**Kick-off: two-armed remote-controlled robot with five-finger hands**

University labs and training centres want a robot that copies a person's arms and fingers, for research and demonstrations. They buy motion-capture suits from our catalogue and have nothing to drive with them. We plan 100 robots a year.

**What it must do**
- Follow the suit's arm and finger angles, sent over Ethernet (RJ45). The elbow must be able to go where the operator's elbow goes while the hand stays put.
- Reach at least 550 mm from shoulder to tool face. Carry 5 kg at each tool face, hand included, and 3 kg in each hand.
- Turn every arm joint at 150°/s or more. Close a hand within 1 s.
- Return to a taught spot within 0.1 mm.
- Use objects made for people: hand no longer than 240 mm from the tool face, palm no wider than 95 mm.

**Where it stands**
- Dry rooms, 10 to 35 °C, beside ordinary benches. Shoulders 0.9 to 1.15 m above the floor.
- Floor area at most 700 x 700 mm, total mass at most 75 kg. Bolting to the floor is allowed.
- Mains supply. The arms themselves run on 24 V and draw 300 W together in typical work.

**Safety**
- An emergency stop to ISO 13850 that the operator can carry. After a stop or a power cut both arms stay up with their load.

**What it must fit**
- Labs also own our catalogue grippers. The tool face must take them: six M4 on a 49 mm circle round a 20 mm pilot.

**Life and cost**
- 5,000 working hours: five years at 1,000 hours.
- Build cost below €25,000 a robot. Customers will do simple repairs themselves.

Layout, processes and suppliers are open.

**Design reasoning**

## What the loads ask of each joint

The worst held pose is a straight, level arm. I plan 610 mm from shoulder bend to tool face: 256 to the elbow, 210 to the wrist and 144 to the face. The payload gives 5 x 9.81 x 0.61 = 30 N m at the shoulder, and the arm's own weight brings that to about 44 (estimate). The elbow sees 5 x 9.81 x 0.354 = 17 N m, about 24 with the forearm.

At the wrist the 3 kg in the hand decide. They hang 115 mm beyond the tool face and 35 mm off its axis: 3 x 9.81 x 0.261 = 7.7 N m, about 9.5 with hand and wrist.

## Choices that set the layout

| Question | Taken | Alternative | Why it loses |
|---|---|---|---|
| Axes per arm | seven | six | with the hand fixed, the elbow can't swing to the operator's position |
| Mounting | back to back on one column, first axis level | upright on a shared plate | it would unload the first joint, but the arm wouldn't hang and swing like a shoulder |
| Reducers | strain wave | planetary | 3 arcmin of backlash is 0.53 mm at 610 mm |
| Joints | own modules round bought gears and motors | complete bought joints | €25,000 / 14 is under €1,800 each, with nothing left for hands or stand |
| Finger drive | actuators in the hand | tendons from the forearm | they would have to pass the wrist, whose last joint turns ±360° |
| Wires | through hollow shafts | outside loops | they would snag on joints that turn ±178° |

## Fourteen joints from three module sizes

| | J1, J2 | J3, J4 | J5 to J7 |
|---|---|---|---|
| Worst held, N m | 44 | 24 | 9.5 |
| Joint: rated, peak | 60, 120 | 30, 60 | 10, 20 |
| Motor x ratio x 0.75 | 0.53 x 160: 64 | 0.41 x 100: 31 | 0.16 x 100: 12 |
| Gear: mean, peak | 64, 120 | 51, 70 | 14, 36 |
| Output bearing, tilt at rest | 160 | 100 | 45 |
| Brake x ratio | 90 | 45 | 20 |
| Speed, °/s | 180 | 225 | 225 |

At J1's bearing the payload tilts with 5 x 9.81 x 0.7125 = 35 N m. The arm itself, at most (63 - 34) / 2 = 14.5 kg, adds 14 + 14.5 x 9.81 x 0.1025 = 29: 64 of 160 at rest. J2's 120 N m peak tilts it too, and must be worked out against the bearing's rating in motion.

Each module has gear, motor and electronics in line. A nose of the motor housing reaches into the flexspline with the shaft seal and, in the two larger sizes, part of the front bearing, which saves length. The output shaft runs back through the motor shaft, so both angle sensors sit under one board and the bus passes through the middle.

J1 to J4 stop with a sprung plunger that drops between four spokes. The spoked wheel slips on a tolerance ring, which spares the gear. The price is sag: the motor may turn 90° first, which is 90/160 = 0.56° at J1, or 6 mm at 610 mm. J4's 90/100 = 0.9° can add 5.6 mm. J5 to J7 have friction brakes.

## Shells that are cast, and joints that hide their screws

The shells are tubes of 82, 72 and 60 mm that flow into barrels, scooped so that neighbouring links fold past each other. At 200 of each a year, sand casting pays for patterns and avoids cutting deep curved rooms from solid, which the cost aim rules out. Only seats, faces, grooves and holes are machined. Walls at the module seats are 4, 4 and 3 mm.

Radial M3 screws hold the shells, under silicone bands. At the bending joints the link is screwed on under a cap, and dowels carry torque. At J2 two 5 mm dowels on a 42 mm circle take 120 / 0.042 = 2,860 N each at peak. Clear of the dowel's chamfer 3 mm of the web bear, at 2,860 / (5 x 3) = 191 MPa, before the screws' friction helps. Sand-cast A356 yields at about 165 MPa even in T6, and the slot's play may load the first dowel alone, so T6 must be specified and the screws' grip worked out. The second dowel lies in a radial slot, so the pair's spacing needn't be exact.

## A hand with six actuators

Four actuators bend the fingers, two move the thumb. Each gives 70 N over 10 mm at 18 mm/s. A 7.4 mm crank turns that into 2 x 7.4 x sin 42.5° = 10 mm for 85° of knuckle, in 0.56 s. A crossed tie rod bends the next joint, so that joint needs no motor.

At 70° of bend a finger has 70 N x 6.5 mm = 0.45 N m. Four fingers hold about 4 x 0.45 / 0.033 = 55 N at their middle joints, against 30 N.

## A stand against tipping and sway

The 80 x 3 mm column puts the shoulder axis at 1,000 mm. Stiffness sets it: both payloads held forward give 60 N m and lean the top by about 0.0005 rad, 0.3 mm at the hand.

The foot is 600 x 600 x 12 mm steel, 34 kg of ballast. Both first joints at peak give 240 N m, while the robot's weight rights it with only 63 x 9.81 x 0.26 = 161 N m. So it needs its four M12 floor anchors.

## Materials and processes

| Pieces | Material | Process |
|---|---|---|
| Base, link shells | A356 | sand cast, machined, painted |
| Module housings, spacers | 6061 | turned, drilled |
| Module shafts | 7075 | turned |
| Brake wheels, hubs | stainless 303 | turned; wheels notched |
| Shields | steel DC01 | laser-cut |
| Bands | silicone | compression moulded |
| Caps, hand covers | resin | printed |
| Boards | FR4 | assembled circuit boards |
| Tool flange, adapter, cuff | 6061 | turned, drilled; adapter anodised |
| Palm frames | 7075 | milled |
| Finger carriers, thumb brackets | 6061 | milled, slit |
| Finger and thumb bones | A356 | investment cast, reamed |
| Tie rods | stainless 304 | laser-cut, reamed |
| Finger pads | silicone | cut from sheet |
| Connector panel | 6061 | laser-cut |
| Foot, column, head, collars, rails | S235 | laser-cut, sawn, turned or bent; column welded |

Bought, among others: reducers, motors, brakes, bearings, actuators, power supplies, shunt regulators, safety unit and stop pendant.

## Power, bus and stop

Each arm has a 600 W supply. Its motors' ratings add up to 1,037 W, so the controller in the base shares the power out. The bus carries 14 A as far as J4 on three AWG20 wires a pole, then 6 A on one as far as J7. The loose PTFE wires twist inside the shafts.

The stop pendant works a two-channel relay with two contactors in series. It also drops a separate line that feeds brake coils and gate drives, so no coasting motor can hold a brake open.

## Building and repairing it

Each arm is built from the tool end inward. Every bus lead that passes through a joint is threaded and plugged in the open before the next shell covers it. The finished arm is dowelled and bolted to the column head with four M5. With the hand's covers off and its lead unplugged, a finger comes off as a unit with two screws, which suits customers' own repairs. A drive board is a bigger job: its soldered lead is plugged in at the next joint towards the base, so that joint must be opened too.

## Check against the brief

| Target | Verdict |
|---|---|
| 550 mm reach | met, 610 |
| 5 kg at the tool face | met on held torque, 44 of 60 N m at J1 and J2; these have no gear margin at their 120 N m peak, so their drives need a lower limit |
| 3 kg in the hand | J6 not shown: 9.5 of 10 N m rests on estimated weights, so those of hand and wrist must be worked out; grip to be tested, fingertip grips above all |
| Elbow follows | met, seven axes |
| Finger angles | missed: the hand follows only one angle a finger and two for the thumb; the outer joints follow their tie rods. I'm holding back the hands' release until the buyer says whether that is enough; if not, the fingers' middle joints need four more actuators a hand, a new palm and a stronger supply to the hand, and J6's load must be worked out again; the model still has the six-actuator hand, with none of these changes |
| 150°/s | met, 180 or more; the large gears' mean speed limits J1 and J2 to about 130 on average, to be confirmed |
| Hand closes in 1 s | met, 0.56 s unloaded |
| 0.1 mm | open: the other arm's payload, swung forward, leans the column by 0.15 mm at this hand; the controller must correct that or the column be stiffened, then tested |
| Hand 240 x 95 mm | met, 217 x 85 |
| Shoulders 0.9 to 1.15 m | met, 1.0 |
| 700 x 700 mm, 75 kg | met, 600 x 600 and 63 kg; anchors needed |
| Mains, 24 V, 300 W | mains and 24 V met; draw to be tested |
| Dry room, 10 to 35 °C | dry rooms only, as the seams have no splash seal; heat to be tested |
| ISO 13850 stop | can be carried, on a 3 m lead; conformity to be tested |
| Arms stay up | met for arms at rest, after the brakes' sag: 90, 45 and 20 N m hold 44, 24 and 9.5; how far a moving arm runs on while its brakes slip, and whether hands keep their grip, is to be tested |
| Gripper face, Ethernet | met: six M4 on 49 mm round a 20 mm pilot, an RJ45 jack on each base |
| 5,000 h | large gears about 6,500 h at full rating and 2,000 rpm (estimate), to be confirmed with the supplier; hand actuators and twisting wires to be tested |
| Simple repairs | met for fingers; a drive board is workshop work |
| €25,000 | not costed; the parts list must be priced before release |

design.py (build123d, millimetres) builds the pieces and their assembly, and ends with product, the parts list, where each made piece names the folder of its shop programs. Its other words: bodies: what moves as one, the first standing still; joins: how the copies of a body hold; joints: a tree, each at 0 in the pose drawn; loops: pins that close a linkage; couples: gears, screws, belts and cables; order: each copy with the way it comes from, and how far; show: about six seconds of the product at work; yearly: how many are made in a year; spec: the ratings, loads, sizes and flows of such a product; drives: what moves each axis; tools: tool points with their payload; harnesses: wires and cables with their ends, holds and runs, cut to length; tolerances: datums, sizes and fits that matter, by piece. Part 1 of 4:

FILE: design.py
"""Dual-arm teleoperation robot: two seven-axis arms with five-finger hands on a column."""

import math
from collections import defaultdict
from dataclasses import dataclass
from functools import cache

from build123d import *


ARM_POSE = {"left": (42, 10.5, 0, -38, 112, 47, -58), "right": (-13.5, 66, 2, -20, 22, 82, 65)}
FINGER_POSE = {"left": (10, 10, 6, 6), "right": (84, 82, 80, 80)}  # index to little
THUMB_POSE = {"left": (1, 20), "right": (64, 25)}  # swing, bend
GRASP = (70, 64, 15)  # fingers, swing and bend round a thing that is held
ARM_RANGES = (178, 130, 178, 135, 178, 128, 360)  # J7's drive stores which turn it is on, and its brake keeps it there without power
ARM_SPEEDS = (180, 180, 225, 225, 225, 225, 225)
PAYLOAD_KG = 5  # the arm's rating at its flange, hand included
GRASP_KG, GRASP_AT = 3, (0, -35, 115)  # what a hand may hold, and where: 9.5 N m at J6

# ---- Fits and screws. Screws in metal are set with medium threadlocker
SLIP, PRESS = 0.04, 0.06  # on the diameter
PILOT_PLAY, BEARING_GRIP = 0.01, 0.01  # what centres a wave generator: pilots H6/h5, motor bearings k5 on the shaft and N6 in the housings, which are warmed for it
BEARING_PLAY, END_FLOAT = 0.02, 0.2  # the output shaft's bearings lie against shoulders, in retaining compound
DOWEL_GRIP, DOWEL_L = 0.02, 10  # a dowel's other hole is H7
DOWEL_SLOT_PLAY = (1, 0.02)  # the second dowel of a pair lies in a radial slot: along it, and across
DOWEL_POSITION = 0.02  # the zone of a dowel's hole, from the fit that centres a link on its output flange
LEAD_IN = 0.4
EDGE_BREAK, EDGE_RUN_OUT = 0.4, 0.5  # on cut edges that a hand meets; on a casting the chamfer runs on past the skin
PITCHES = {2: 0.4, 2.5: 0.45, 3: 0.5, 4: 0.7, 5: 0.8, 6: 1}
CLEARANCE = {2: 2.2, 2.5: 2.7, 3: 3.4, 4: 4.5, 5: 5.5, 6: 6.6}
HEAD_D = {2: 3.8, 2.5: 4.5, 3: 5.5, 4: 7, 5: 8.5, 6: 10}  # ISO 4762
SUNK_HEAD = 2.24  # ISO 10642, in thread diameters
BOARD_T, NUT_T, NUT_L = 1.6, 5.2, 7

# ---- Electrics. Places on boards are x + jy, seen from their parts side
BUS_VOLTS, HAND_AMPS, ACTUATOR_VOLTS, ACTUATOR_AMPS, SAFE_AMPS = 24, 0.8, 8, 0.25, 0.75  # without end
PHASES, ACTUATOR_NETS = ("U", "V", "W"), ("GND", "+8V", "SERVO_TX", "SERVO_RX")
HAND_NETS = ("+24V", "RS485A", "GND", "RS485B")  # by pin of the M8 sockets, IEC 61076-2-104, with the supply on 1 and 3 as in IEC 60947-5-2
INLET_NETS, BRAKE_NETS = ("GND", "VIN", "SAFE_IN", "RUN"), ("SAFE", "BRAKE")  # by pin of the power plug and its socket, and of a brake's plug
NETWORK_NETS, BUTTON_NETS = ("TXP", "TXN", "TCT", "RXP", "RXN", "RCT"), ("BUTTON", "GND", "LAMP")
BUS_PLUG_AT, BUS_PADS_AT, PAD_PITCH = 8.5 + 1.5j, -12 + 3j, 2.4  # the plug's first row of pins
TOOL_PADS_AT, TOOL_CLIP_AT, TOOL_PLUGS_AT = -9.5 - 5j, -12j, (-8.5 + 6j, 5 + 12j, 10.5 - 6.5j)
PEG_D, PEG_AHEAD, PLUG_PITCH = 1.7, {1: 2.54, 2: 3.67}, 2.5  # Nano-Fit headers of one and two tiers
CONTROLLER_SOCKETS = {"power": 3 + 12j, "stop": 27 + 5j, "bus": -19 + 13j, "network": -21 - 12j, "button": 14 - 23j, "aerial": 20 - 11j}
FINGER_SOCKET_X, THUMB_SOCKET_Z = (18.5, 5.5, -5.5, -18.5), 48
CLIP_BASE, CLIP_W, CLIP_WALL, CLIP_PAD_T, GROMMET_LIP = 8, 4, 0.8, 0.8, 1
LINER_T, LINER_L = 0.75, 6  # the bush in the mouth of a hollow shaft


@dataclass(eq=False)
class Bus:
    """One size of bus lead: wires to a pole, their gauge, amps without end, the fuse before it, and the bore of its clips and grommets."""

    cores: int
    gauge: int
    amps: float
    fuse: float
    d: float
    signals: tuple = ("CANH", "CANL", "SAFE")

    def __post_init__(self):
        self.pads = ["+24V"] * self.cores + ["GND"] * self.cores + list(self.signals)
        self.pins = ["CANH", *["+24V"] * self.cores, "FUSED", "SAFE", "CANL", *["GND"] * self.cores]  # a thinner lead takes its supply from FUSED
        self.plug_w = (len(self.pins) / 2 - 1) * PLUG_PITCH
        self.plug_at = BUS_PLUG_AT + self.plug_w / 2


TRUNK, WRIST_BUS, TOOL_BUS = Bus(3, 20, 14, 15, 4.5), Bus(1, 20, 6, 6.3, 3.2), Bus(1, 26, 0.9, 2, 2.2, ("CANH", "CANL"))
BUSES = (TRUNK, TRUNK, TRUNK, TRUNK, WRIST_BUS, WRIST_BUS, WRIST_BUS, TOOL_BUS)  # to J1 ... J7, and to the tool board

# ---- Joint modules: z = 0 is the seam between two links, and the output points to +z
SEAM_GAP = 0.25  # each side of the seam; no splash seal lies in it
OUTPUT_T, DISH_Z = 10, 4
SCREW_ROW = 6.5  # from the seam to a row of radial screws
PILOT_L, SEAL_W, BEARING_W, HOUSING_FLANGE_T, REAR_WALL_T, RACE_STEP_Z = 1.5, 2, 4, 5, 5, -8.2
NOSE_WALL, SEAL_LIP_T = 2, 1  # the motor housing's nose carries front bearing and seal inside the flexspline
HOUSING_SCREW_ANGLES, COILS = (60, 180, 300), 18
WINDING_L, SOLENOID_L, WHEEL_T, MAGNET_T, MAGNET_GAP, TRACK_W, SHIELD_T = 2, 5, 1.5, 1.5, 2.5, 3, 0.5
TRACK_POLES, SENSOR_OFF_TRACK = 20, 2  # the motor's sensor lies just outside the track's rim, where the field turns in the board's plane
KEY_W, KEY_L, KEYWAY_DEPTH = 2, 6, 1.2  # DIN 6885 A
CORD, CORD_GROOVE_W, CORD_GROOVE_DEPTH = 1, 1.5, 0.8  # O-rings
LEAD_WAY_W, LEAD_WAY_IN, BOARD_NOTCH, MOTOR_LEAD_ANGLE, BRAKE_LEAD_ANGLE = 6, 2, (6.5, 10, 305), 240, 40  # the notch: depth, width, angle
PLUG_WAY_R, PLUG_WAY_SWEEP = 18.5, 41  # in the small size the way runs on over the plug, which lifts into it
BOARD_SCREW_ANGLES, POST_WALL = (90, 210, 330), 3
SPOKES, SPOKE_W, SPOKE_FILLET, PLUNGER_D, PLUNGER_STROKE = 4, 3, 3, 2.5, 2
SPRING_BRAKE_L, BRAKE_EAR_W, BRAKE_EAR_T, DISC_Z, DISC_T = 8.5, 4.4, 2, 6.5, 0.8
CLUTCH_W, CLUTCH_T, CLUTCH_SQUEEZE = 5, 0.5, 0.08  # the tolerance ring under a brake wheel


@dataclass(eq=False)
class Module:
    """One size of joint module, and the stations along its axis."""

    name: str
    d: float
    ratio: int
    torque: float
    gear_size: int
    gear_limits: tuple  # N m that the reducer bears without end, and at each start and stop
    watts: int
    motor_torques: tuple  # N m without end, and at peak
    screws: int
    gear_l: float
    ring_w: float
    flex_d: float
    front_wall: float
    stator_d: float
    core_l: float
    rotor_d: float
    chamber_d: float  # the room for brake and encoders, inside the board's posts
    link_circle: float
    link_screw: float
    dish_d: float
    dowel_d: float
    race_d: float
    tilt: float  # N m that the output bearing takes at rest
    grams: dict
    motor_wire: str
    motor_plug_at: complex
    roller_d: float = 3.5
    dowel_angles: tuple = (30, 210)
    track_r: float = 17.5
    bore: float = 9
    tube_d: float = 12
    shaft_d: float = 20
    main_bearing: tuple = ("6704", 20, 27, 4)
    inner_bearing: tuple = ("6701", 12, 18, 4)
    ring_screw: float = 2.5
    spline_screw: float = 3
    radial_screw_l: float = 8
    pin_brake: bool = True
    bus: Bus = TRUNK

    def __post_init__(self):
        self.r, self.shaft_r, self.stator_r, self.flex_r = self.d / 2, self.shaft_d / 2, self.stator_d / 2, self.flex_d / 2
        self.housing_r, self.housing_screw_r, self.chamber_r = self.stator_r + 4, self.stator_r + 2, self.chamber_d / 2
        self.board_screw_r, self.board_r = self.chamber_r + 2, self.chamber_r + 5
        self.hub_r, self.collar_r, self.seat_r = self.shaft_r + 1, self.shaft_r + 1.2, (self.main_bearing[2] - BEARING_GRIP) / 2
        self.ring_screw_r = self.r - HEAD_D[self.ring_screw] / 2 - 0.2
        self.spline_screw_r = self.flex_r + CORD_GROOVE_W + CLEARANCE[self.spline_screw] / 2 + 0.2
        self.cord_r, self.lead_r = self.flex_r + 0.75, self.chamber_r - 1.5
        self.pin_r = round(self.main_bearing[2] / 2 + self.chamber_r) / 2
        self.window_r = self.board_screw_r / 2 + POST_WALL
        self.brake_torque = round((1.5 if self.pin_brake else 2) * self.torque / self.ratio, 2)  # at the motor; never more than the reducer's peak
        self.angles = [90 + 360 * (k + 0.5) / self.screws for k in range(self.screws)]
        self.between = [90 + 180 * (k + 0.5) / self.screws for k in range(2 * self.screws)]
        self.z_gear = -self.gear_l
        self.z_flange = self.z_gear - HOUSING_FLANGE_T
        self.z_motor = self.z_gear - self.front_wall
        self.z_seal = self.z_motor + BEARING_W
        self.z_nose = self.z_seal + SEAL_W + SEAL_LIP_T
        self.z_core = self.z_motor - 0.5 - WINDING_L
        self.z_core_end = self.z_core - self.core_l
        self.z_wall = self.z_core_end - WINDING_L - 1
        self.z_split = self.z_wall - PILOT_L
        self.z_chamber = self.z_wall - REAR_WALL_T
        self.z_magnet = self.z_chamber - (SOLENOID_L + PLUNGER_STROKE if self.pin_brake else SPRING_BRAKE_L) - 0.5
        self.z_clutch = self.z_magnet + 0.3
        self.z_wheel = self.z_clutch + WHEEL_T
        self.z_board = self.z_magnet - MAGNET_T - MAGNET_GAP
        self.z_cam = -1.5
        self.z_shaft = self.z_cam - self.inner_bearing[3] - 1
        self.z_shoulder = self.z_nose + 0.5
        self.z_shaft_end = self.z_magnet + 0.5


LARGE = Module("Large", d=74, ratio=160, torque=60, gear_size=20, gear_limits=(64, 120), watts=264, motor_torques=(0.53, 1.6),
               screws=6, gear_l=19, ring_w=5.5, flex_d=51, front_wall=2, stator_d=58, core_l=18, rotor_d=43, chamber_d=52,
               link_circle=42, link_screw=4, dish_d=30, dowel_d=5, race_d=59, tilt=160, motor_wire="AWG18 PTFE", motor_plug_at=-5.5 - 21.7j,
               grams=dict(ring=143, spline=148, flexspline=36, cam=100, stator=175, rotor=150, track=6))
MEDIUM = Module("Medium", d=64, ratio=100, torque=30, gear_size=17, gear_limits=(51, 70), watts=160, motor_torques=(0.41, 1.2),
                screws=6, gear_l=17, ring_w=5.2, flex_d=43, front_wall=3, stator_d=48, core_l=15, rotor_d=35, chamber_d=43,
                link_circle=35, link_screw=3, dish_d=26, dowel_d=4, race_d=50, tilt=100, motor_wire="AWG20 PTFE", motor_plug_at=-4 - 18.5j,
                grams=dict(ring=100, spline=98, flexspline=28, cam=67, stator=102, rotor=73, track=6), spline_screw=2.5)
SMALL = Module("Small", d=54, ratio=100, torque=10, gear_size=14, gear_limits=(14, 36), watts=63, motor_torques=(0.16, 0.5),
               screws=4, gear_l=14, ring_w=4.5, flex_d=36, front_wall=4, stator_d=38, core_l=9, rotor_d=28, chamber_d=34,
               link_circle=27, link_screw=3, dish_d=19, dowel_d=3, race_d=42, tilt=45, motor_wire="AWG22 PTFE", motor_plug_at=-19.3j,
               grams=dict(ring=60, spline=56, flexspline=20, cam=44, stator=40, rotor=26, track=4),
               roller_d=2.5, dowel_angles=(90,), track_r=14.5, bore=8, tube_d=10, shaft_d=17, main_bearing=("6703", 17, 23, 4),
               inner_bearing=("6700", 10, 15, 4), ring_screw=2, spline_screw=2, radial_screw_l=6, pin_brake=False, bus=WRIST_BUS)
MODULES = (LARGE, LARGE, MEDIUM, MEDIUM, SMALL, SMALL, SMALL)

# ---- Link shells: the tube's mouth lies at z = 0, the bending axis runs along y at z = length, and the closed side is +y
WALL, BLEND, CROWN = 3.5, 6, 1.5
SECTION_POINTS, MOUTH_STOCK = 24, 2
FREE_RIM = 280  # degrees of a flat barrel's rim that stand clear of its neck
SEAT_STEP, WEB_T = 1.8, 3.5  # shoulder behind a module's seat, web under the cap
BAND_W, BAND_T, BAND_STRETCH, GROOVE_DEPTH = 7, 1.2, 0.2, 0.7
CAP_T, CAP_RIM, CAP_SINK, CAP_BOSS_D, CAP_FLOOR_T, CAP_LEDGE_T = 1.6, 3, 2.4, 7.5, 3, 1.6


@dataclass(eq=False)
class Link:
    """A tube that flows into a barrel. Rows: z, half width, lowest y, highest y, widest y, fullness below and above (2 is an ellipse)."""

    name: str
    roll: Module
    bend: Module
    length: float
    barrel_d: float
    seam: float
    top: float
    edge: float
    notch: tuple
    bus: Bus
    rows: list

    def __post_init__(self):
        self.tube_r, self.barrel_r = self.rows[0][1], self.barrel_d / 2
        self.has_cap = self.seam > 0
        self.section_step = 4.5 if self.has_cap else 5
        self.y_mouth = min(self.seam, self.notch[0] - self.section_step)
        self.opening_r, self.z_cap = self.bend.link_circle / 2 + 4.5, self.top - self.seam - CAP_SINK
        self.cap_angles = [side + 360 / self.bend.screws for side in (90, 270)]
        self.roll_place = Rot(0, 180, 0) if self.has_cap else Rot(0, 0, 180)
        self.bend_place = Plane((0, self.seam, self.length), x_dir=(-1, 0, 0), z_dir=(0, self.seam, 0)).location


SHOULDER = Link("Shoulder", LARGE, LARGE, length=102.5, barrel_d=82, seam=-17, top=62, edge=14, notch=(-8, 53), bus=TRUNK, rows=[
    (0, 41, -41, 41, 0, 2, 2), (14, 41, -41, 41, 0, 2, 2), (21, 39.6, -39, 41, 1, 2, 2), (29, 38.2, -29, 42, 8, 2, 2.1), (38, 38, -15, 45, 17, 2, 2.2),
    (47, 38, -3, 48, 22, 2, 2.3), (55, 38, 1, 52, 25, 2, 2.4), (66, 38, 2, 57, 27, 2, 2.7), (84, 38, 2, 59, 29, 2, 3.2), (102.5, 38, 2, 59, 30, 2, 3.4)])
UPPER_ARM = Link("Upper arm", MEDIUM, LARGE, length=160, barrel_d=82, seam=17, top=44, edge=11, notch=(12, 115), bus=TRUNK, rows=[
    (0, 36, -36, 36, 0, 2, 2), (45, 36, -36, 36, 0, 2, 2), (65, 36, -36, 37, 0, 2, 2), (75, 34.2, -33, 38, 4, 2, 2.1), (86, 32, -19, 39, 15, 2, 2.4),
    (97, 33, -1, 40, 22, 2, 2.6), (107, 34, 12, 41, 26, 2.2, 2.8), (117, 36, 19, 42, 29, 2.6, 3), (138, 37, 20, 42, 29, 3, 3.2), (160, 38, 20, 41, 29, 3, 3.2)])
ELBOW = Link("Elbow", MEDIUM, MEDIUM, length=96, barrel_d=72, seam=-16, top=60, edge=14, notch=(-7, 52), bus=TRUNK, rows=[
    (0, 36, -36, 36, 0, 2, 2), (13, 36, -36, 36, 0, 2, 2), (20, 33.3, -32, 37, 5, 2, 2.1), (29, 30.5, -20, 39, 16, 1.9, 2.3), (38, 31, -8, 43, 21, 2, 2.3),
    (47, 32, -1, 47, 23, 2, 2.3), (54, 33, 2, 51, 25, 2, 2.4), (64, 33, 3, 55, 27, 2, 2.7), (80, 33, 3, 57, 29, 2, 3.2), (96, 33, 3, 57, 30, 2, 3.4)])
FOREARM = Link("Forearm", SMALL, MEDIUM, length=126, barrel_d=72, seam=16, top=41, edge=10, notch=(11, 86), bus=WRIST_BUS, rows=[
    (0, 30, -30, 30, 0, 2, 2), (26, 30, -30, 30, 0, 2, 2), (43, 29, -30, 31, 0, 2, 2), (53, 27.2, -28, 33, 3, 2, 2.1), (62, 27, -18, 34.5, 11, 2, 2.3),
    (71, 27.5, -3, 36, 18, 2, 2.5), (80, 28.5, 11, 38, 23, 2.2, 2.8), (88, 30, 17, 39, 26, 2.6, 3), (107, 32, 19, 39, 27, 3, 3.2), (126, 33, 19, 38, 27, 3, 3.2)])
WRIST = Link("Wrist", SMALL, SMALL, length=84, barrel_d=60, seam=-14, top=55, edge=12, notch=(-5, 47), bus=WRIST_BUS, rows=[
    (0, 30, -30, 30, 0, 2, 2), (13, 30, -30, 30, 0, 2, 2), (20, 29.5, -28, 31, 1, 2, 2), (28, 27.2, -20, 33, 8, 2, 2.1), (36, 26.5, -9, 37, 15, 2, 2.2),
    (43, 27, 0, 41, 20, 2, 2.3), (49, 27, 4, 45, 23, 2, 2.4), (58, 27, 5, 50, 25, 2, 2.7), (71, 27, 5, 52, 27, 2, 3.2), (84, 27, 5, 52, 28, 2, 3.4)])
WRIST_TUBE = Link("Wrist tube", SMALL, SMALL, length=112, barrel_d=60, seam=14, top=38, edge=8, notch=(8, 79.5), bus=WRIST_BUS, rows=[
    (0, 30, -30, 30, 0, 2, 2), (26, 30, -30, 30, 0, 2, 2), (42, 30, -30, 31, 0, 2, 2), (52, 27.8, -28, 32.5, 3, 2, 2.1), (60, 25.7, -20, 34, 9, 2, 2.3),
    (68, 26, -6, 35, 16, 2, 2.5), (75, 26.5, 7, 36, 21, 2.2, 2.7), (82, 27, 15, 36.5, 24, 2.6, 3), (96, 27, 17, 36, 25, 3, 3.2), (112, 27, 17, 35, 25, 3, 3.2)])
LINKS = (SHOULDER, UPPER_ARM, ELBOW, FOREARM, WRIST, WRIST_TUBE)

# ---- Base: z = 0 is its face on the column's head, and the connector panel looks to -y
BASE_D, BASE_TUBE_D, BASE_L, BASE_FOOT_T, BASE_FLARE_L, BASE_BLEND_R = 107, 82, 138, 8, 70, 150
BASE_CIRCLE, DIAGONALS, SCALLOP_R = 98, (45, 135, 225, 315), 5
BASE_DOWEL_D, BASE_DOWEL_ANGLE = 4, 90
DRAFT = math.tan(math.radians(1.1))
BASE_ROOM_D, BASE_ROOM_Z, CONTROLLER_SEAT_D, CONTROLLER_LEDGE_D, CONTROLLER_Z = 75, (13, 110), 82, 66.4, 7
CONTROLLER_D, CONTROLLER_CIRCLE, CONTROLLER_ANGLES = 80, 74, (30, 150, 210, 330)
PAD_Y, PAD_W, PANEL_Z, PANEL_T = -44.5, 52, (8, 70), 3
WINDOW_W, WINDOW_Z, WINDOW_R, WINDOW_DEPTH, PANEL_SCREW_X, PANEL_SCREW_Z = 34, (13, 66), 5, 13, 21.5, (14, 64)
POWER_AT, NETWORK_AT, AERIAL_AT = (0, 23), (-5, 45), (6, 60)  # x and z on the panel
NETWORK_HOLE, POWER_FLATS, PANEL_PLAY = (16.2, 14.2), 13.5, 0.3
POWER_THREAD, SMA_THREAD, POWER_NUT, SMA_NUT = (15, 1), (6.35, 25.4 / 36), (17, 2.5), (8, 2)  # M15 x 1 and 1/4-36 UNS; nuts: across flats, thick
POWER_FLANGE_D, POWER_NOSE_D, POWER_NOSE_L, POWER_SOCKET_L = 18, 12, 10, 18  # push-pull shell size 2B
POWER_PLUG_D, POWER_PLUG_L, BOOT_L, AERIAL_D, AERIAL_L = 15, 32, 28, 8, 78
BUTTON_Z, BUTTON_ANGLE, BUTTON_SEAT_R, BUTTON_D, BUTTON_L = 87, 300, 41, 16, 6

# ---- Tool flange: z = 0 is the last seam
FLANGE_D, FLANGE_L, TOOL_CIRCLE, TOOL_ANGLES = 60, 32, 49, range(30, 360, 60)
TOOL_PILOT_D, TOOL_ROOM_D, TOOL_BOARD_Z, TOOL_LEDGE_D, TOOL_FLOOR_Z = 20, 40, 25, 27, 28.5
TOOL_BOARD_CIRCLE, TOOL_BOARD_ANGLES = 32.5, (0, 180)
TOOL_ZERO = 90  # how the flange is turned with J7 at zero
TOOL_PORT_Z, TOOL_PORT_R, TOOL_SOCKET_ANGLE, TOOL_BUTTON_ANGLES = 18, 29, 60, (120, 240)
SOCKET_PITCH, BUTTON_PITCH = 0.5, 0.75  # the mounting threads of M8 sockets and of push buttons

# ---- Hand: z = 0 on the tool flange, its back is +y, and a right hand's thumb +x. Points of a finger are complex: along it + j towards its back
ADAPTER_T, SPIGOT_D, SPIGOT_BORE, SPIGOT_Z, CUFF_SCREW_Z = 4, 38, 24, 15, 10
CUFF_Z, CUFF_FLOOR_Z, CUFF_END_Z, COVER_WALL, COVER_SPLIT_Y = 16, 19, 22, 1.8, 2.5
PALM_ROWS = [(16, 30, -30, 30, 0, 2, 2), (24, 30.5, -30, 30, 0, 2, 2), (40, 36, -25, 30, 3, 2.4, 2.5), (55, 40, -19, 29, 5, 3, 3),
             (75, 42, -15, 26.5, 6, 3.8, 3.8), (100, 42.5, -12, 24, 6, 4.6, 4.6), (130, 41.5, -10, 22, 6, 5, 5.4)]
KNUCKLES = {"index": (29.25, 132), "middle": (9.75, 135), "ring": (-9.75, 133), "little": (-29.25, 128)}  # x, z
KNUCKLE_Y, NOSE_AT, NOSE_R, NOSE_Y = 4, (7, 39), 84, (-8, 19)  # the covers end on an arc behind the knuckles
PLATE_W, PLATE_Y, POST_Y, POST_D = 67, (-6.5, -3.5), 14, 5.5
RIB_W, RIB_Y, RIB_Z = 6, 8, (30, 48)
PLATE_OUTLINE = [(-16, 22), (16, 22), (16, 44), (32, 44), (32, 48), (20, 48), (20, 68), (PLATE_W / 2, 68), (PLATE_W / 2, 119), (7, 123),
                 (-12, 121), (-PLATE_W / 2, 114), (-PLATE_W / 2, 68), (-35.5, 63), (-35.5, 53), (-16, 36)]
COVER_POSTS, BOARD_POSTS, FRAME_SCREWS = ((19.5, 107), (-19.5, 107), (0, 26)), ((12, 45), (-12, 45)), ((8, 2), (-8, 2))
HAND_BOARD_W, HAND_BOARD_Z, HAND_PADS_AT = 46, (31, 63), -12 - 35j
HAND_SOCKET_ANGLE, HAND_SOCKET_L, HAND_LEAD_R, HAND_CABLE_D, BUSH_D, BUSH_L = 105, 5, 21.5, 4, 4, 9
THUMB_WINDOW = (15, 35, 77)  # from x, from z, to z
PIN_D, PIN_TIGHT, PIN_FREE = 2, 1.98, 2.03
TONGUE_W, FORK_W, FORK_DEPTH, SLOT_W, LINK_T, LINK_W, LINK_EYE_R, LUG_R = 8, 8.6, 4, 2.5, 2, 3, 2.3, 3
PAD_SIZE, THUMB_PAD_SIZE, PAD_T = (11, 13), (16, 34), 2
ACTUATOR_W, ACTUATOR_H, ACTUATOR_BODY, ACTUATOR_PINS, STROKE, EYE_R, EYE_T, ROD_D = 13.2, 10.8, (4, 43), 51.5, 10, 2.5, 2.3, 3.5
ACTUATOR_N, ACTUATOR_SPEED = 70, 18
FINGER_TRAVEL, BEND_TRAVEL, SWING_TRAVEL = 85, 45, 65
CARRIER_TOP, CARRIER_SCREWS = -2, (-48, -18)
SWING_AT, SWING_FROM, SWING_CRANK, SWING_HUB = (28, -3, 58), 30, 10.4, (9, 19.6)
SWING_TAIL, SWING_LUGS_Z = (-32.5, 5), ((44, 48), (68, 71.5))
THUMB_OFFSET, THUMB_FROM = 17, 25


def arm_of(r, angle):
    return r * complex(math.cos(math.radians(angle)), math.sin(math.radians(angle)))


FINGER_CRANK, THUMB_CRANK = arm_of(7.4, 90 + FINGER_TRAVEL / 2), arm_of(13, 90 - BEND_TRAVEL / 2)
FINGER_TAIL, THUMB_TAIL = FINGER_CRANK - ACTUATOR_PINS, THUMB_CRANK + ACTUATOR_PINS
FINGER_LINK = arm_of(6, -90 - FINGER_TRAVEL / 2), arm_of(6, 90 + FINGER_TRAVEL / 2)  # its anchor and its horn
THUMB_LINK = arm_of(4.5, -90 - BEND_TRAVEL / 2), arm_of(6, 90 + BEND_TRAVEL / 2)


@dataclass(eq=False)
class Segment:
    """A finger bone. ends: circles that round its side view; slots: width, from, to, roof (None: right through); pad: its place and tilt."""

    name: str
    length: float
    rows: list
    slots: list
    pins: dict
    ends: tuple = ()
    horn: complex = 0
    pad: tuple = ()


PROXIMAL = Segment("Finger proximal", 33, ends=((1.5j, 9.3), (33, 7.6)), pad=(16.5 - 5.5j, 0, PAD_SIZE),
                   rows=[(-10, 8, -7.5, 10.5, 1, 4, 4), (2, 8, -7.5, 10.2, 1, 4, 4), (17, 7.5, -7, 8.4, 0.5, 3.4, 2.8), (29, 7.5, -7, 7.2, 0, 4, 4), (42, 7.5, -7, 7.2, 0, 4, 4)],
                   slots=[(FORK_W, -12, 9, None), (FORK_W, 9, 23, 4.8), (FORK_W, 23, 44, None)], pins={0: PIN_TIGHT, FINGER_CRANK: PIN_TIGHT, 33: PIN_TIGHT})
DISTAL = Segment("Finger tip", 49, horn=FINGER_LINK[1], pad=(34 - 7.8j, 14, PAD_SIZE),
                 rows=[(8.2, 7.5, -7, 7, 0, 3, 3), (20, 7.3, -7.5, 6, -1, 2.8, 2.4), (32, 7, -9.5, 2.5, -4, 2.8, 2.2), (42, 6, -11.5, -2.5, -7.5, 2.6, 2),
                       (47, 4, -12, -6.3, -9.3, 2, 2), (49, 1.6, -11.3, -8.8, -10, 2, 2)],
                 slots=[(SLOT_W, -10, 3, None)], pins={0: PIN_FREE, FINGER_LINK[1]: PIN_TIGHT})
THUMB_BASE = Segment("Thumb base", 58, ends=((0, 8.3), (58, 8.3), (50 + 11j, 11), (10 + 11j, 11)), pad=(29 - 6j, 0, THUMB_PAD_SIZE),
                     rows=[(-10, 8.6, -8, 21, 6, 4, 4), (12, 9.4, -8, 21.5, 6, 5, 4.8), (32, 10, -8, 21.8, 6, 5, 4.4), (54, 9.2, -8, 21.5, 6, 5, 4.8), (68, 8.5, -8, 21, 6, 4, 4)],
                     slots=[(FORK_W, -12, 10.5, None), (14, 10.5, 15, None), (14, 15, 51, 19), (14, 51, 53.5, None), (FORK_W, 53.5, 70, None)],
                     pins={0: PIN_TIGHT, THUMB_TAIL: PIN_TIGHT, 58: PIN_TIGHT, 58 + THUMB_LINK[0]: PIN_TIGHT})
THUMB_MIDDLE = Segment("Thumb middle", 24, horn=THUMB_LINK[1], ends=((0, 12), (24, 7.6)),
                       rows=[(9, 8, -7.2, 8, 0, 3.4, 3), (20, 7.8, -7.2, 7.4, 0, 4, 3.6), (33, 7.5, -7.2, 7.2, 0, 4, 4)],
                       slots=[(SLOT_W, -10, 3, None), (SLOT_W, 3, 14.5, 4.6), (FORK_W, 14.5, 35, None)], pins={0: PIN_FREE, THUMB_LINK[1]: PIN_TIGHT, 24: PIN_TIGHT})
THUMB_TIP = Segment("Thumb tip", 30, horn=THUMB_LINK[1], pad=(18 - 4.6j, -5, PAD_SIZE),
                    rows=[(8.2, 7.5, -7, 7, 0, 3, 3), (16, 7.4, -6.8, 6.2, -0.5, 2.8, 2.4), (24, 6.4, -5.8, 4, -1, 2.6, 2), (28, 4.2, -4, 1.8, -1, 2, 2), (30, 1.6, -2.3, 0.2, -1, 2, 2)],
                    slots=[(SLOT_W, -10, 3, None)], pins={0: PIN_FREE, THUMB_LINK[1]: PIN_TIGHT})

# ---- Stand
ARM_HEIGHT = 1000
HEAD_L, HEAD_WAIST_D, HEAD_FLANGE_T, HEAD_FLARE_L = 120, 85, 12, 20
HEAD_BORE, HEAD_SEAT, HEAD_PILOT_L = 70, 16, 2
COLUMN_D, COLUMN_WALL, WELD_GAP, COLLAR_DROP = 80, 3, 0.4, 460
COLLAR_D, COLLAR_T, COLLAR_HUB_D, COLLAR_L, COLLAR_SEAT, COLLAR_CIRCLE = 112, 9, 85, 13, 4, 100
FOOT_SIZE, FOOT_T, FOOT_CORNER, RUBBER_D, RUBBER_H = 600, 12, 50, 40, 10
EARTH_AT, LUG_T, LOCK_WASHER = (250, 150), 0.8, (8, 4.3, 0.5)
ANCHOR_PITCH, ANCHOR_HOLE = 460, 13.5  # four M12 floor anchors take what the drives and brakes give at full speed
SUPPLY_SIZE, SUPPLY_AT, EAR = (105, 218, 64), (150, 0), 14
SAFETY_SIZE, SAFETY_AT, SHUNT_SIZE, SHUNT_AT = (120, 110, 100), (0, 225), (50, 70, 35), (135, 255)
STOP_SIZE, STOP_AT, STOP_LEAD_D, STOP_COIL_R, STOP_COIL_TURNS = (68, 68, 52), (0, -205), 5.7, 82, 5  # the stop pendant as it is stowed
RAIL_D, RAIL_L, RAIL_OFF, RAIL_BEND, RAIL_HEIGHTS = 8, 260, 22, 12, (780, 320)


# ======== Features that many pieces share ========

UP, DOWN = (0, 0, 1), (0, 0, -1)
FROM_FACE = (Align.CENTER, Align.CENTER, Align.MIN)


@dataclass
class Bore:
    """A hole that enters a face at `at`: plain, reamed, tapped, countersunk or counterbored."""

    at: Vector
    along: Vector
    d: float
    depth: float
    blind: bool = False
    reamed: bool = False
    tap: float = 0
    tap_depth: float = 0
    pitch: float = 0
    sink: float = 0
    recess: tuple = ()

    def __post_init__(self):
        self.at, self.along = Vector(self.at), Vector(self.along)

    def moved(self, place):
        return Bore(**{**vars(self), "at": point(place, self.at), "along": way(place, self.along)})


def point(place, p=(0, 0, 0)):
    return (place * Pos(Vector(p))).position


def way(place, v):
    return point(place, v) - place.position


def polar(r, angle, z=0):
    return Vector(r * math.cos(math.radians(angle)), r * math.sin(math.radians(angle)), z)


def tapped(at, along, size, depth, blind=True, pitch=0, **more):
    pitch = pitch or PITCHES[size]
    return Bore(at, along, size - pitch, depth + 2 * pitch * blind, blind, tap=size, tap_depth=depth, pitch=pitch, **more)


def countersunk(at, along, size, depth):
    return Bore(at, along, CLEARANCE[size], depth, sink=round(SUNK_HEAD * size + 0.04, 1))


def dowel_hole(at, along, d, depth, tight=False, blind=True):
    return Bore(at, along, d - DOWEL_GRIP * tight, depth + 0.5 * blind, blind, reamed=True)


def spun(outline, place=Location(), angle=360):
    """The solid that an outline of (r, z) sweeps about z."""
    return place * Solid.revolve(Face(Wire.make_polygon([(r, 0, z) for r, z in outline])), angle, Axis.Z)


def ring(outer, inner, z0, z1):
    return [(inner, z0), (outer, z0), (outer, z1), (inner, z1)]


def chamfered(corners):
    """An outline whose corners (r, z, c) are broken by c."""
    outline = []
    for before, (r, z, *c), after in zip(corners[-1:] + corners, corners, corners[1:] + corners[:1]):
        for other in (before, after) if c else (before,):
            share = c[0] / math.dist((r, z), other[:2]) if c else 0
            outline.append((r + (other[0] - r) * share, z + (other[1] - z) * share))
    return outline


def turn(outline, place=Location(), mode=Mode.ADD):
    add(spun(outline, place), mode=mode)


def drill(holes):
    cutters = []
    for h in holes:
        top, r = -1.5, (h.tap or h.d) / 2
        mouth = [(r, top)]
        if h.sink:
            mouth = [(h.sink / 2 - top, top), (r, h.sink / 2 - r)]
        if h.recess:
            mouth = [(h.recess[0] / 2, top), (h.recess[0] / 2, h.recess[1]), (r, h.recess[1])]
        end = [(r, h.depth + 0.3), (0, h.depth + 0.3)]
        if h.blind:
            end = [(r, h.tap_depth), (h.d / 2, h.tap_depth)] * bool(h.tap) + [(h.d / 2, h.depth), (0, h.depth + 0.3 * h.d)]
        cutters.append(spun([(0, top), *mouth, *end], Plane(h.at, z_dir=h.along).location))
    add(cutters, mode=Mode.SUBTRACT)


def block(x, y, z, mode=Mode.ADD):
    add(Solid.make_box(x[1] - x[0], y[1] - y[0], z[1] - z[0], Plane((x[0], y[0], z[0]))), mode=mode)


def through_rows(rows):
    """The row at any z, on curves that pass through the given rows and never overshoot them."""
    rates = [[(v - u) / (b[0] - a[0]) for u, v in zip(a, b)] for a, b in zip(rows, rows[1:])]
    slopes = [rates[0], *([2 * p * q / (p + q) if p * q > 0 else 0 for p, q in zip(a, b)] for a, b in zip(rates, rates[1:])), rates[-1]]

    @cache
    def row(z):
        z = min(max(z, rows[0][0]), rows[-1][0])
        k = sum(r[0] < z for r in rows[1:-1])
        h = rows[k + 1][0] - rows[k][0]
        t = (z - rows[k][0]) / h
        f, g, i = t * t * (3 - 2 * t), t * (1 - t) ** 2 * h, t * t * (t - 1) * h
        return [a + f * (b - a) + g * p + i * q for a, b, p, q in zip(rows[k], rows[k + 1], slopes[k], slopes[k + 1])]

    return row


def symmetric_loft(sections):
    """A solid through sections, each given by the points of its +x half."""
    edges = []
    for points in sections:
        ways = [Vector((8 * points[1][0] - points[2][0]) / 6, 0, 0), Vector((points[-3][0] - 8 * points[-2][0]) / 6, 0, 0)]
        edges.append(Edge.make_spline([Vector(*p) for p in points], ways, parameters=list(range(len(points))), scale=False))
    half = Shell.make_loft([Wire([edge]) for edge in edges]).face()
    ends = [Face(Wire([edge, edge.mirror(Plane.YZ)])) for edge in (edges[0], edges[-1])]
    return Solid(Shell([half, half.mirror(Plane.YZ), *ends]))


def lofted(rows, count=14):
    """A smooth solid along z through rows like a shell's."""
    row, sections = through_rows(rows), []
    for i in range(count + 1):
        z, half, low, high, mid, n_low, n_high = row(rows[0][0] + (rows[-1][0] - rows[0][0]) * math.sin(i * math.pi / 2.3 / count) / math.sin(math.pi / 2.3))
        points = []
        for k in range(17):
            s, c = math.sin(k * math.pi / 16), math.cos(k * math.pi / 16)
            n, rise = (n_high, high - mid) if c > 0 else (n_low, mid - low)
            r = (abs(s) ** n + abs(c) ** n) ** (-1 / n)
            points.append((half * r * s, mid + rise * r * c, z))
        sections.append(points)
    return symmetric_loft(sections)


def height_over_skin(s):
    """How far a point lies outside a shell's skin: the tube and the crowned barrel, blended where they meet."""
    row = through_rows(s.rows)

    def fullness(x, y, z):
        _, half, low, high, mid, n_low, n_high = row(z)
        n, rise = (n_high, high - mid) if y > mid else (n_low, mid - low)
        return (abs(x / half) ** n + abs((y - mid) / rise) ** n) ** (1 / n)

    def height(x, y, z):
        r = math.hypot(x, z - s.length)
        out, up = r - s.barrel_r + s.edge, y - s.top + s.edge + CROWN * (r / (s.barrel_r - s.edge)) ** 2
        barrel = math.hypot(max(out, 0), max(up, 0)) + min(max(out, up), 0) - s.edge
        f = fullness(x, y, z)
        slope = math.hypot(fullness(x + 0.1, y, z) - f, fullness(x, y + 0.1, z) - f, fullness(x, y, z + 0.1) - f) / 0.1
        tube = (f - 1) / max(slope, 0.02) + max(z - s.length + 10, 0) ** 2 / 20
        return min(barrel, tube) - max(BLEND - abs(barrel - tube), 0) ** 2 / (4 * BLEND)

    return height


@cache
def skin(s, wall=0.0):
    """A shell's body, or with a wall its room: one surface, whose sections run up the tube, fan about the notch and run down the barrel."""
    height, (y_notch, z_notch), past = height_over_skin(s), s.notch, MOUTH_STOCK + wall

    def meets(start, step):
        low, high = 0, 1
        for _ in range(15):
            t = (low + high) / 2
            low, high = (t, high) if height(*(a + t * b for a, b in zip(start, step))) < -wall else (low, t)
        return [a + low * b for a, b in zip(start, step)]

    def chord(y, z, angle):
        dy, dz = math.cos(math.radians(angle)), math.sin(math.radians(angle))
        far = min(range(0, 100, 3), key=lambda t: height(0, y + t * dy, z + t * dz))
        inside = (0, y + far * dy, z + far * dz)
        return meets(inside, (0, -far * dy, -far * dz)), meets(inside, (0, 110 * dy, 110 * dz))

    y_end, steps = s.y_mouth - past, round(z_notch / s.section_step * 1.4)
    chords = [chord(-50, -past + (z_notch + past) * k / steps, 0) for k in range(steps)]
    rim, run = [chord(y_notch, z_notch, angle)[1] for angle in range(91)], [0]
    for a, b in zip(rim, rim[1:]):
        run.append(run[-1] + math.dist(a, b))
    steps = round(run[-1] / s.section_step)
    for far in (run[-1] * k / steps for k in range(steps)):
        angle = sum(v <= far for v in run) - 1
        chords.append(chord(y_notch, z_notch, angle + (far - run[angle]) / (run[angle + 1] - run[angle])))
    chords += [chord(y_notch + (y_end - y_notch) * k / 3, z_notch, 90) for k in range(4)]
    sections = []
    for near, far in chords:
        middle, turns = [(a + b) / 2 for a, b in zip(near, far)], [k * math.pi / SECTION_POINTS for k in range(1, SECTION_POINTS)]
        rays = [(math.sin(t), math.cos(t), 1.03 / max(math.sin(t), abs(math.cos(t)))) for t in turns]
        sections.append([far, *(meets(middle, (k * u * s.barrel_r, k * v * (far[1] - middle[1]), k * v * (far[2] - middle[2]))) for u, v, k in rays), near])
    return symmetric_loft(sections)


def hull(circles):
    """The face round circles (centre, radius) that follow each other counter-clockwise, in a finger's side view."""
    spot = lambda p: Vector(0, p.imag, p.real)
    normals = [(b - a) / abs(b - a) * arm_of(1, -math.degrees(math.acos((r - s) / abs(b - a)))) for (a, r), (b, s) in zip(circles, circles[1:] + circles[:1])]
    edges = []
    for k, (centre, r) in enumerate(circles):
        before, after, (onward, s) = normals[k - 1], normals[k], circles[(k + 1) % len(circles)]
        middle = (after - before) / abs(after - before) * -1j
        edges.append(Edge.make_three_point_arc(*(spot(centre + r * n) for n in (before, middle, after))))
        edges.append(Edge.make_line(spot(centre + r * after), spot(onward + s * after)))
    return Face(Wire(edges))


def slab(circles, width, mode=Mode.ADD):
    extrude(hull(circles), width / 2, both=True, mode=mode)


def pin_holes(pins, width):
    return [Bore((width / 2, p.imag, p.real), (-1, 0, 0), d, width, reamed=True) for p, d in pins.items()]


# ======== Joint modules ========

def motor_housing_outline(m):
    pilot, seal, lip, nose = m.flex_r - 0.5 - PILOT_PLAY / 2, m.shaft_r + 2, m.shaft_r + 0.5, m.main_bearing[2] / 2 + NOSE_WALL
    return chamfered([(lip, m.z_nose), (nose, m.z_nose, LEAD_IN), (nose, m.z_gear + PILOT_L),
                      (pilot, m.z_gear + PILOT_L, LEAD_IN), (pilot, m.z_gear), (m.r - 0.2, m.z_gear),
                      (m.r - 0.2, m.z_flange, LEAD_IN), (m.housing_r, m.z_flange), (m.housing_r, m.z_split), (m.stator_r, m.z_split, 0.3),
                      (m.stator_r, m.z_core), (m.stator_r - 0.6, m.z_core), (m.stator_r - 0.6, m.z_motor), (m.seat_r, m.z_motor, 0.3),
                      (m.seat_r, m.z_seal), (seal, m.z_seal), (seal, m.z_seal + SEAL_W), (lip, m.z_seal + SEAL_W)])


def motor_housing_holes(m):
    return ([tapped(polar(m.ring_screw_r, a, m.z_gear), DOWN, m.ring_screw, HOUSING_FLANGE_T, blind=False) for a in m.between]
            + [tapped(polar(m.housing_screw_r, a, m.z_split), UP, 2, 5.2) for a in HOUSING_SCREW_ANGLES])


def make_motor_housing(m):
    with BuildPart() as housing:
        turn(motor_housing_outline(m))
        turn(ring(m.flex_r + CORD_GROOVE_W, m.flex_r, m.z_gear - CORD_GROOVE_DEPTH, m.z_gear), mode=Mode.SUBTRACT)
        drill(motor_housing_holes(m))
    return housing.part


def rear_housing_outline(m):
    pilot, lip, floor = m.stator_r - PILOT_PLAY / 2, m.collar_r + 1, m.z_wall - BEARING_W - END_FLOAT
    return chamfered([(m.seat_r, m.z_wall, 0.3), (pilot, m.z_wall, 0.3), (pilot, m.z_split), (m.housing_r, m.z_split), (m.housing_r, m.z_board),
                      (m.chamber_r, m.z_board), (m.chamber_r, m.z_chamber), (lip, m.z_chamber), (lip, floor), (m.seat_r, floor)])


def rear_housing_holes(m):
    return ([tapped(polar(m.board_screw_r, a, m.z_board), UP, 2, 4.2) for a in BOARD_SCREW_ANGLES]
            + [Bore(polar(m.housing_screw_r, a, m.z_split), DOWN, CLEARANCE[2], m.z_split - m.z_chamber) for a in HOUSING_SCREW_ANGLES]
            + [Bore(polar(m.pin_r, BRAKE_LEAD_ANGLE, m.z_wall), DOWN, 6, REAR_WALL_T)] * m.pin_brake)


def lead_way(floor_r, width=LEAD_WAY_W, angle=MOTOR_LEAD_ANGLE):
    """The notch for the motor's leads, open to the rim."""
    with BuildSketch() as notch, Locations(polar(floor_r + 2 * width, angle)):
        SlotOverall(4 * width, width, rotation=angle)
    return notch.sketch


def plug_way_radii(m):
    """The arcs that open the way over the small size's motor plug, out to the rim."""
    return (PLUG_WAY_R, m.housing_screw_r) if m is SMALL else ()


def make_rear_housing(m):
    """Three posts carry the board; the windows between them lead to its plugs."""
    notch = lead_way(m.lead_r - LEAD_WAY_IN)
    with BuildPart() as housing:
        turn(rear_housing_outline(m))
        drill(rear_housing_holes(m))
        with BuildSketch(Plane.XY.offset(m.z_chamber)), PolarLocations(m.window_r, len(BOARD_SCREW_ANGLES), BOARD_SCREW_ANGLES[0] + 180):
            Rectangle(m.r, m.d, align=(Align.MIN, Align.CENTER))
        extrude(amount=m.z_board - m.z_chamber, mode=Mode.SUBTRACT)
        with BuildSketch():
            add(notch)
            for r in plug_way_radii(m):
                SlotArc(Edge.make_circle(r, start_angle=MOTOR_LEAD_ANGLE, end_angle=MOTOR_LEAD_ANGLE + PLUG_WAY_SWEEP), LEAD_WAY_W)
        extrude(amount=m.z_chamber, mode=Mode.SUBTRACT)
    return housing.part


def motor_shaft_outline(m):
    """The rear bearing's shoulder is relieved, and touches the outer ring only."""
    bore, cam, (_, _, recess_d, recess_l) = m.tube_d / 2 + 0.5, m.shaft_r - 1 + PRESS / 2, m.inner_bearing
    seat, recess, floor = m.shaft_r + BEARING_GRIP / 2, (recess_d + BEARING_PLAY) / 2, m.z_shaft_end + recess_l
    return chamfered([(bore, m.z_shaft), (cam, m.z_shaft, LEAD_IN), (cam, m.z_shoulder), (seat, m.z_shoulder, 0.3), (seat, m.z_motor),
                      (m.collar_r, m.z_motor), (m.collar_r, m.z_core), (seat, m.z_core), (seat, m.z_shaft_end, 0.3),
                      (recess, m.z_shaft_end, 0.3), (recess, floor), (recess - 0.6, floor), (recess - 0.6, floor + 0.5), (bore, floor + 0.5)])


def key_plane(m):
    """The keyway's floor."""
    return Plane((m.shaft_r - KEYWAY_DEPTH, 0, (m.z_core + m.z_core_end) / 2), x_dir=UP, z_dir=(1, 0, 0))


def make_motor_shaft(m):
    with BuildPart() as shaft:
        turn(motor_shaft_outline(m))
        with BuildSketch(key_plane(m)):
            SlotOverall(KEY_L, KEY_W)
        extrude(amount=KEY_W, mode=Mode.SUBTRACT)
    return shaft.part


def output_shaft_outline(m):
    tube, rim, pilot, end = (m.tube_d - BEARING_PLAY) / 2, m.r - SLIP / 2, m.flex_r - PILOT_PLAY / 2, m.z_magnet - MAGNET_T
    return chamfered([(m.bore / 2, DISH_Z, LEAD_IN), (m.dish_d / 2, DISH_Z), (m.dish_d / 2, OUTPUT_T, LEAD_IN), (rim, OUTPUT_T, LEAD_IN), (rim, SEAM_GAP),
                      (pilot, SEAM_GAP), (pilot, m.z_cam + 0.5, 0.3), (tube + 1, m.z_cam + 0.5), (tube + 1, m.z_cam), (tube, m.z_cam),
                      (tube, end, 0.3), (m.bore / 2, end, LEAD_IN)])


def output_shaft_holes(m):
    return ([Bore(polar(m.spline_screw_r, a, OUTPUT_T), DOWN, CLEARANCE[m.spline_screw], OUTPUT_T - SEAM_GAP, recess=(HEAD_D[m.spline_screw] + 0.5, 4.5)) for a in m.between]
            + [tapped(polar(m.link_circle / 2, a, OUTPUT_T), DOWN, m.link_screw, 1.9 * m.link_screw) for a in m.angles]
            + [dowel_hole(polar(m.link_circle / 2, a, OUTPUT_T), DOWN, m.dowel_d, DOWEL_L - WEB_T, tight=True) for a in m.dowel_angles]
            + [tapped(polar(m.r, a, SCREW_ROW), -polar(1, a), 3, m.ring_w + 0.2) for a in m.angles])


def make_output_shaft(m):
    with BuildPart() as shaft:
        turn(output_shaft_outline(m))
        drill(output_shaft_holes(m))
    return shaft.part


def rotor_spacer_outline(m):
    return ring(m.collar_r, m.shaft_r + 0.05, 0, m.z_core_end - m.z_wall)

def make_rotor_spacer(m):
    with BuildPart() as spacer:
        turn(rotor_spacer_outline(m))
    return spacer.part


def brake_hub_outline(m):
    bore, front, step, back = m.shaft_r + SLIP / 2, m.z_wall - BEARING_W, m.z_clutch + CLUTCH_W, m.z_magnet - MAGNET_T
    return chamfered([(bore, front), (m.collar_r, front), (m.collar_r, step), (m.hub_r, step), (m.hub_r, back, 0.3), (bore, back)])


def make_brake_hub(m):
    with BuildPart() as hub:
        turn(brake_hub_outline(m))
    return hub.part


def make_tolerance_ring(m):
    """It slips when the plunger stops a running wheel. Its waves are left out"""
    return make_ring(2 * (m.hub_r + CLUTCH_T) + CLUTCH_SQUEEZE, 2 * m.hub_r - CLUTCH_SQUEEZE, CLUTCH_W)


def brake_wheel_outline(m):
    bore, rim, front = m.hub_r + CLUTCH_T, m.pin_r + PLUNGER_D / 2, m.z_clutch + CLUTCH_W
    return chamfered([(bore, front, 0.3), (bore + WHEEL_T, front), (bore + WHEEL_T, m.z_wheel), (rim, m.z_wheel), (rim, m.z_clutch), (bore, m.z_clutch)])


def make_brake_wheel(m):
    """An open star: the plunger can fall over 72 of every 90 degrees, which last 2.5 ms or more at full speed."""
    with BuildSketch() as star:
        Circle(m.hub_r + CLUTCH_T + WHEEL_T + 0.5)
        with PolarLocations(0, SPOKES, BRAKE_LEAD_ANGLE + 180 / SPOKES):
            Rectangle(m.r, SPOKE_W, align=(Align.MIN, Align.CENTER))
        fillet([v for v in star.vertices() if Vector(v).length < m.pin_r], SPOKE_FILLET)
    with BuildPart() as wheel:
        turn(brake_wheel_outline(m))
        extrude(star.sketch, m.z_board, mode=Mode.INTERSECT)
    return wheel.part


def make_shield(m):
    notch = lead_way(m.lead_r - LEAD_WAY_IN)
    with BuildPart() as shield:
        with BuildSketch():
            Circle(m.stator_r - 0.5)
            Circle(m.seat_r - 0.7, mode=Mode.SUBTRACT)
            add(notch, mode=Mode.SUBTRACT)
        extrude(amount=SHIELD_T)
    return shield.part


def make_round_board(d, bore, circle, angles, screw):
    with BuildPart() as board:
        with BuildSketch():
            Circle(d / 2)
            if bore:
                Circle(bore / 2, mode=Mode.SUBTRACT)
            with Locations(*(polar(circle / 2, a) for a in angles)):
                Circle(CLEARANCE[screw] / 2, mode=Mode.SUBTRACT)
        extrude(amount=BOARD_T)
    return board.part


def make_drive_board(m):
    blank = make_round_board(2 * m.board_r, m.bore, 2 * m.board_screw_r, BOARD_SCREW_ANGLES, 2)
    notch = lead_way(m.board_r - BOARD_NOTCH[0], *BOARD_NOTCH[1:])
    pegs = [m.bus.plug_at + complex(side * m.bus.plug_w / 2, PEG_AHEAD[2]) for side in (1, -1)]
    pegs += [m.motor_plug_at + complex(PEG_AHEAD[1], side * PLUG_PITCH) for side in (1, -1) if m is MEDIUM]
    with BuildPart() as board:
        add(blank)
        with Locations(*((p.real, p.imag) for p in pegs)):
            Hole(PEG_D / 2)
        if m is not SMALL:
            extrude(notch, BOARD_T, both=True, mode=Mode.SUBTRACT)
    return board.part



def ring_screw_length(m):
    return (m.gear_l + 1.5) // 4 * 4


def ring_screw_z(m):
    return m.z_gear - 4 + ring_screw_length(m)


def bearing_ring_holes(m):
    return [tapped(polar(m.r, a, -SCREW_ROW), -polar(1, a), 3, m.ring_w, blind=False) for a in m.angles]


def roller_track(m):
    """The V race of both rings. It lies behind the radial screws, the counterbores and the output's screws."""
    r, z, half = m.race_d / 2, (RACE_STEP_Z + m.z_gear + PILOT_L + 0.3) / 2, m.roller_d / math.sqrt(2)
    return [(r - half, z), (r, z - half), (r + half, z), (r, z + half)]


def make_bearing_ring(m):
    """The outer ring of the reducer's crossed-roller bearing. The heads of its screws lie in pockets that are open to the rim."""
    pocket = HEAD_D[m.ring_screw] + 0.2
    with BuildPart() as outer:
        turn(ring(m.r - SLIP / 2, m.r - m.ring_w, RACE_STEP_Z, -SEAM_GAP))
        turn(ring(m.r - SLIP / 2, m.race_d / 2 + 0.2, m.z_gear + PILOT_L, RACE_STEP_Z))
        turn(roller_track(m), mode=Mode.SUBTRACT)
        drill(bearing_ring_holes(m))
        drill([Bore(polar(m.ring_screw_r, a), DOWN, CLEARANCE[m.ring_screw], m.gear_l) for a in m.between])
        with BuildSketch(), PolarLocations(m.ring_screw_r + pocket / 2, len(m.between), m.between[0]):
            SlotCenterToCenter(pocket, pocket)
        extrude(amount=ring_screw_z(m), mode=Mode.SUBTRACT)
    return outer.part


def circular_spline_holes(m):
    return [tapped(polar(m.spline_screw_r, a, SEAM_GAP), DOWN, m.spline_screw, 6) for a in m.between]


def make_circular_spline(m):
    """It is the inner ring of the crossed-roller bearing too."""
    with BuildPart() as spline:
        turn(ring(m.r - m.ring_w - SLIP, m.flex_r, RACE_STEP_Z + 0.2, SEAM_GAP))
        turn(ring(m.race_d / 2 - 0.2, m.flex_r, m.z_gear + PILOT_L + 0.3, SEAM_GAP))
        turn(roller_track(m), mode=Mode.SUBTRACT)
        turn(ring(m.flex_r + CORD_GROOVE_W, m.flex_r, SEAM_GAP - CORD_GROOVE_DEPTH, SEAM_GAP), mode=Mode.SUBTRACT)
        drill(circular_spline_holes(m))
    return spline.part


def make_flexspline(m):
    with BuildPart() as hat:
        turn(ring(m.flex_r - SLIP, m.flex_r - 0.5, m.z_gear, m.z_cam))
        turn(ring(m.r - 0.2, m.flex_r - 0.5, m.z_gear, m.z_gear + PILOT_L))
        drill([Bore(polar(m.ring_screw_r, a, m.z_gear), UP, CLEARANCE[m.ring_screw], PILOT_L) for a in m.between])
    return hat.part


def make_wave_generator(m):
    recess_d, recess_l = m.inner_bearing[2] + BEARING_PLAY, m.inner_bearing[3]
    with BuildPart() as cam:
        with BuildSketch(Plane.XY.offset(m.z_cam)):
            Ellipse(m.flex_r - 0.55, m.flex_r - 1)
        extrude(amount=-7)
        turn(ring(m.shaft_r + 2, 0, m.z_shoulder, m.z_shaft))
        turn([(0, 0), (recess_d / 2, 0), (recess_d / 2, m.z_cam - recess_l), (recess_d / 2 - 1, m.z_cam - recess_l), (recess_d / 2 - 1, m.z_shaft),
              (m.shaft_r - 1, m.z_shaft), (m.shaft_r - 1, m.z_gear), (0, m.z_gear)], mode=Mode.SUBTRACT)
    return cam.part


def make_stator(m):
    with BuildPart() as stator:
        turn(ring(m.stator_r - SLIP / 2, m.rotor_d / 2 + 0.4, m.z_core_end, m.z_core))
        for z, out in ((m.z_core, 1), (m.z_core_end, -1)):
            with BuildSketch(Plane.XY.offset(z)):
                with PolarLocations((m.stator_r + m.rotor_d / 2) / 2, COILS):
                    RectangleRounded(m.stator_r - m.rotor_d / 2 - 1.8, m.rotor_d / 7, 1.2)
            extrude(amount=out * WINDING_L)
    return stator.part


def make_rotor(m):
    with BuildPart() as rotor:
        turn(ring(m.rotor_d / 2, m.shaft_r + SLIP / 2, m.z_core_end, m.z_core))
        block((0, m.shaft_r + 1), (-KEY_W / 2, KEY_W / 2), (m.z_core_end, m.z_core), Mode.SUBTRACT)
    return rotor.part


def make_key():
    with BuildPart() as key:
        with BuildSketch():
            SlotOverall(KEY_L, KEY_W)
        extrude(amount=KEY_W)
    return key.part


def make_brake_solenoid():
    return make_turned_unit([(6 - SLIP, 0, 4.5), (7.5, -SOLENOID_L, 0), (-PLUNGER_D - SLIP, -SOLENOID_L, 3)])


def make_brake_plunger():
    with BuildPart() as plunger:
        turn(chamfered([(0, 3), (PLUNGER_D / 2, 3), (PLUNGER_D / 2, -SOLENOID_L - 0.2, 0.1), (0, -SOLENOID_L - 0.2)]))
    return plunger.part


def make_spring_brake(m):
    """Magnet pot, armature and counter plate are whole rings, held by three ears under the rear housing's screws."""
    disc = m.z_chamber - DISC_Z
    with BuildPart() as brake:
        turn(ring(m.chamber_r - 0.4, m.collar_r + 0.5, m.z_chamber - SPRING_BRAKE_L, m.z_chamber))
        turn(ring(m.chamber_r - 2.5, 0, disc - DISC_T - 0.1, disc + 0.1), mode=Mode.SUBTRACT)
        with BuildSketch(Plane.XY.offset(m.z_chamber)), PolarLocations(m.housing_screw_r - BRAKE_EAR_W / 2, len(HOUSING_SCREW_ANGLES), HOUSING_SCREW_ANGLES[0]):
            SlotCenterToCenter(BRAKE_EAR_W, BRAKE_EAR_W)
        extrude(amount=-BRAKE_EAR_T)
        drill([Bore(polar(m.housing_screw_r, a, m.z_chamber), DOWN, CLEARANCE[2], BRAKE_EAR_T) for a in HOUSING_SCREW_ANGLES])
    return brake.part


def make_brake_disc(m):
    with BuildPart() as disc:
        turn(brake_hub_outline(m))
        turn(ring(m.chamber_r - 3, m.hub_r, m.z_chamber - DISC_Z - DISC_T, m.z_chamber - DISC_Z))
    return disc.part


def make_ring(outer_d, inner_d, width):
    """A tube, a washer, a shaft seal or a magnet ring."""
    with BuildPart() as plain:
        Cylinder(outer_d / 2, width, align=FROM_FACE)
        Hole(inner_d / 2)
    return plain.part


def make_race(seat_d, track_d, width):
    with BuildPart() as race:
        turn(chamfered([(track_d / 2, 0), (seat_d / 2, 0, 0.2), (seat_d / 2, width, 0.2), (track_d / 2, width)]))
    return race.part


def make_outer_race(bearing):
    return make_race(bearing[2], bearing[1] + 2.5, bearing[3])


def make_inner_race(bearing):
    return make_race(bearing[1], bearing[1] + 2.4, bearing[3])


def make_shaft_seal(m):
    """Drawn free: the seat squeezes its O-ring by a fifth."""
    return make_ring(m.shaft_d + 4 + 2 * (CORD - CORD_GROOVE_DEPTH), m.shaft_d, SEAL_W - 0.3)


def make_motor_encoder_ring(m):
    """A steel disc with a many-pole track at its rim, whose field dies away before the output's sensor. The output's angle tells which pole pair is read."""
    return make_ring(2 * m.track_r + TRACK_W, 2 * m.hub_r + SLIP, MAGNET_T)


def make_output_encoder_ring(m):
    """Both poles lie on the face towards the board, so that the steel beside and behind it doesn't short their field."""
    return make_ring(m.tube_d + 6, m.tube_d + SLIP, MAGNET_T)


def make_o_ring(m):
    with BuildPart() as seal:
        Torus(m.flex_r + CORD / 2, CORD / 2)
    return seal.part


# ======== Arm shells ========

def seat_depth(m, side):
    """side: -1 for the shell round a module's housing, 1 for the shell on its output."""
    return OUTPUT_T if side > 0 else -m.z_flange


def liner(m, outer_r, side):
    """The wall's thickening at a seat"""
    depth = seat_depth(m, side)
    return [(r, side * z) for r, z in ((m.r - SEAT_STEP, -8), (outer_r - 1.5, -8), (outer_r - 1.5, depth + 5), (m.r - SEAT_STEP, depth + 2))]


def seat_holes(m, outer_r, side, place=Location()):
    return [countersunk(polar(outer_r - GROOVE_DEPTH, a, side * SCREW_ROW), -polar(1, a), 3, outer_r - GROOVE_DEPTH - m.r).moved(place) for a in m.angles]


def rim_break(r, z, cone=2):
    """What the chamfer mill takes off the rim of a casting that lies above z."""
    r, z = r + EDGE_RUN_OUT, z + EDGE_BREAK + EDGE_RUN_OUT
    return [(r - cone, z - cone), (r + cone, z - cone), (r, z)]
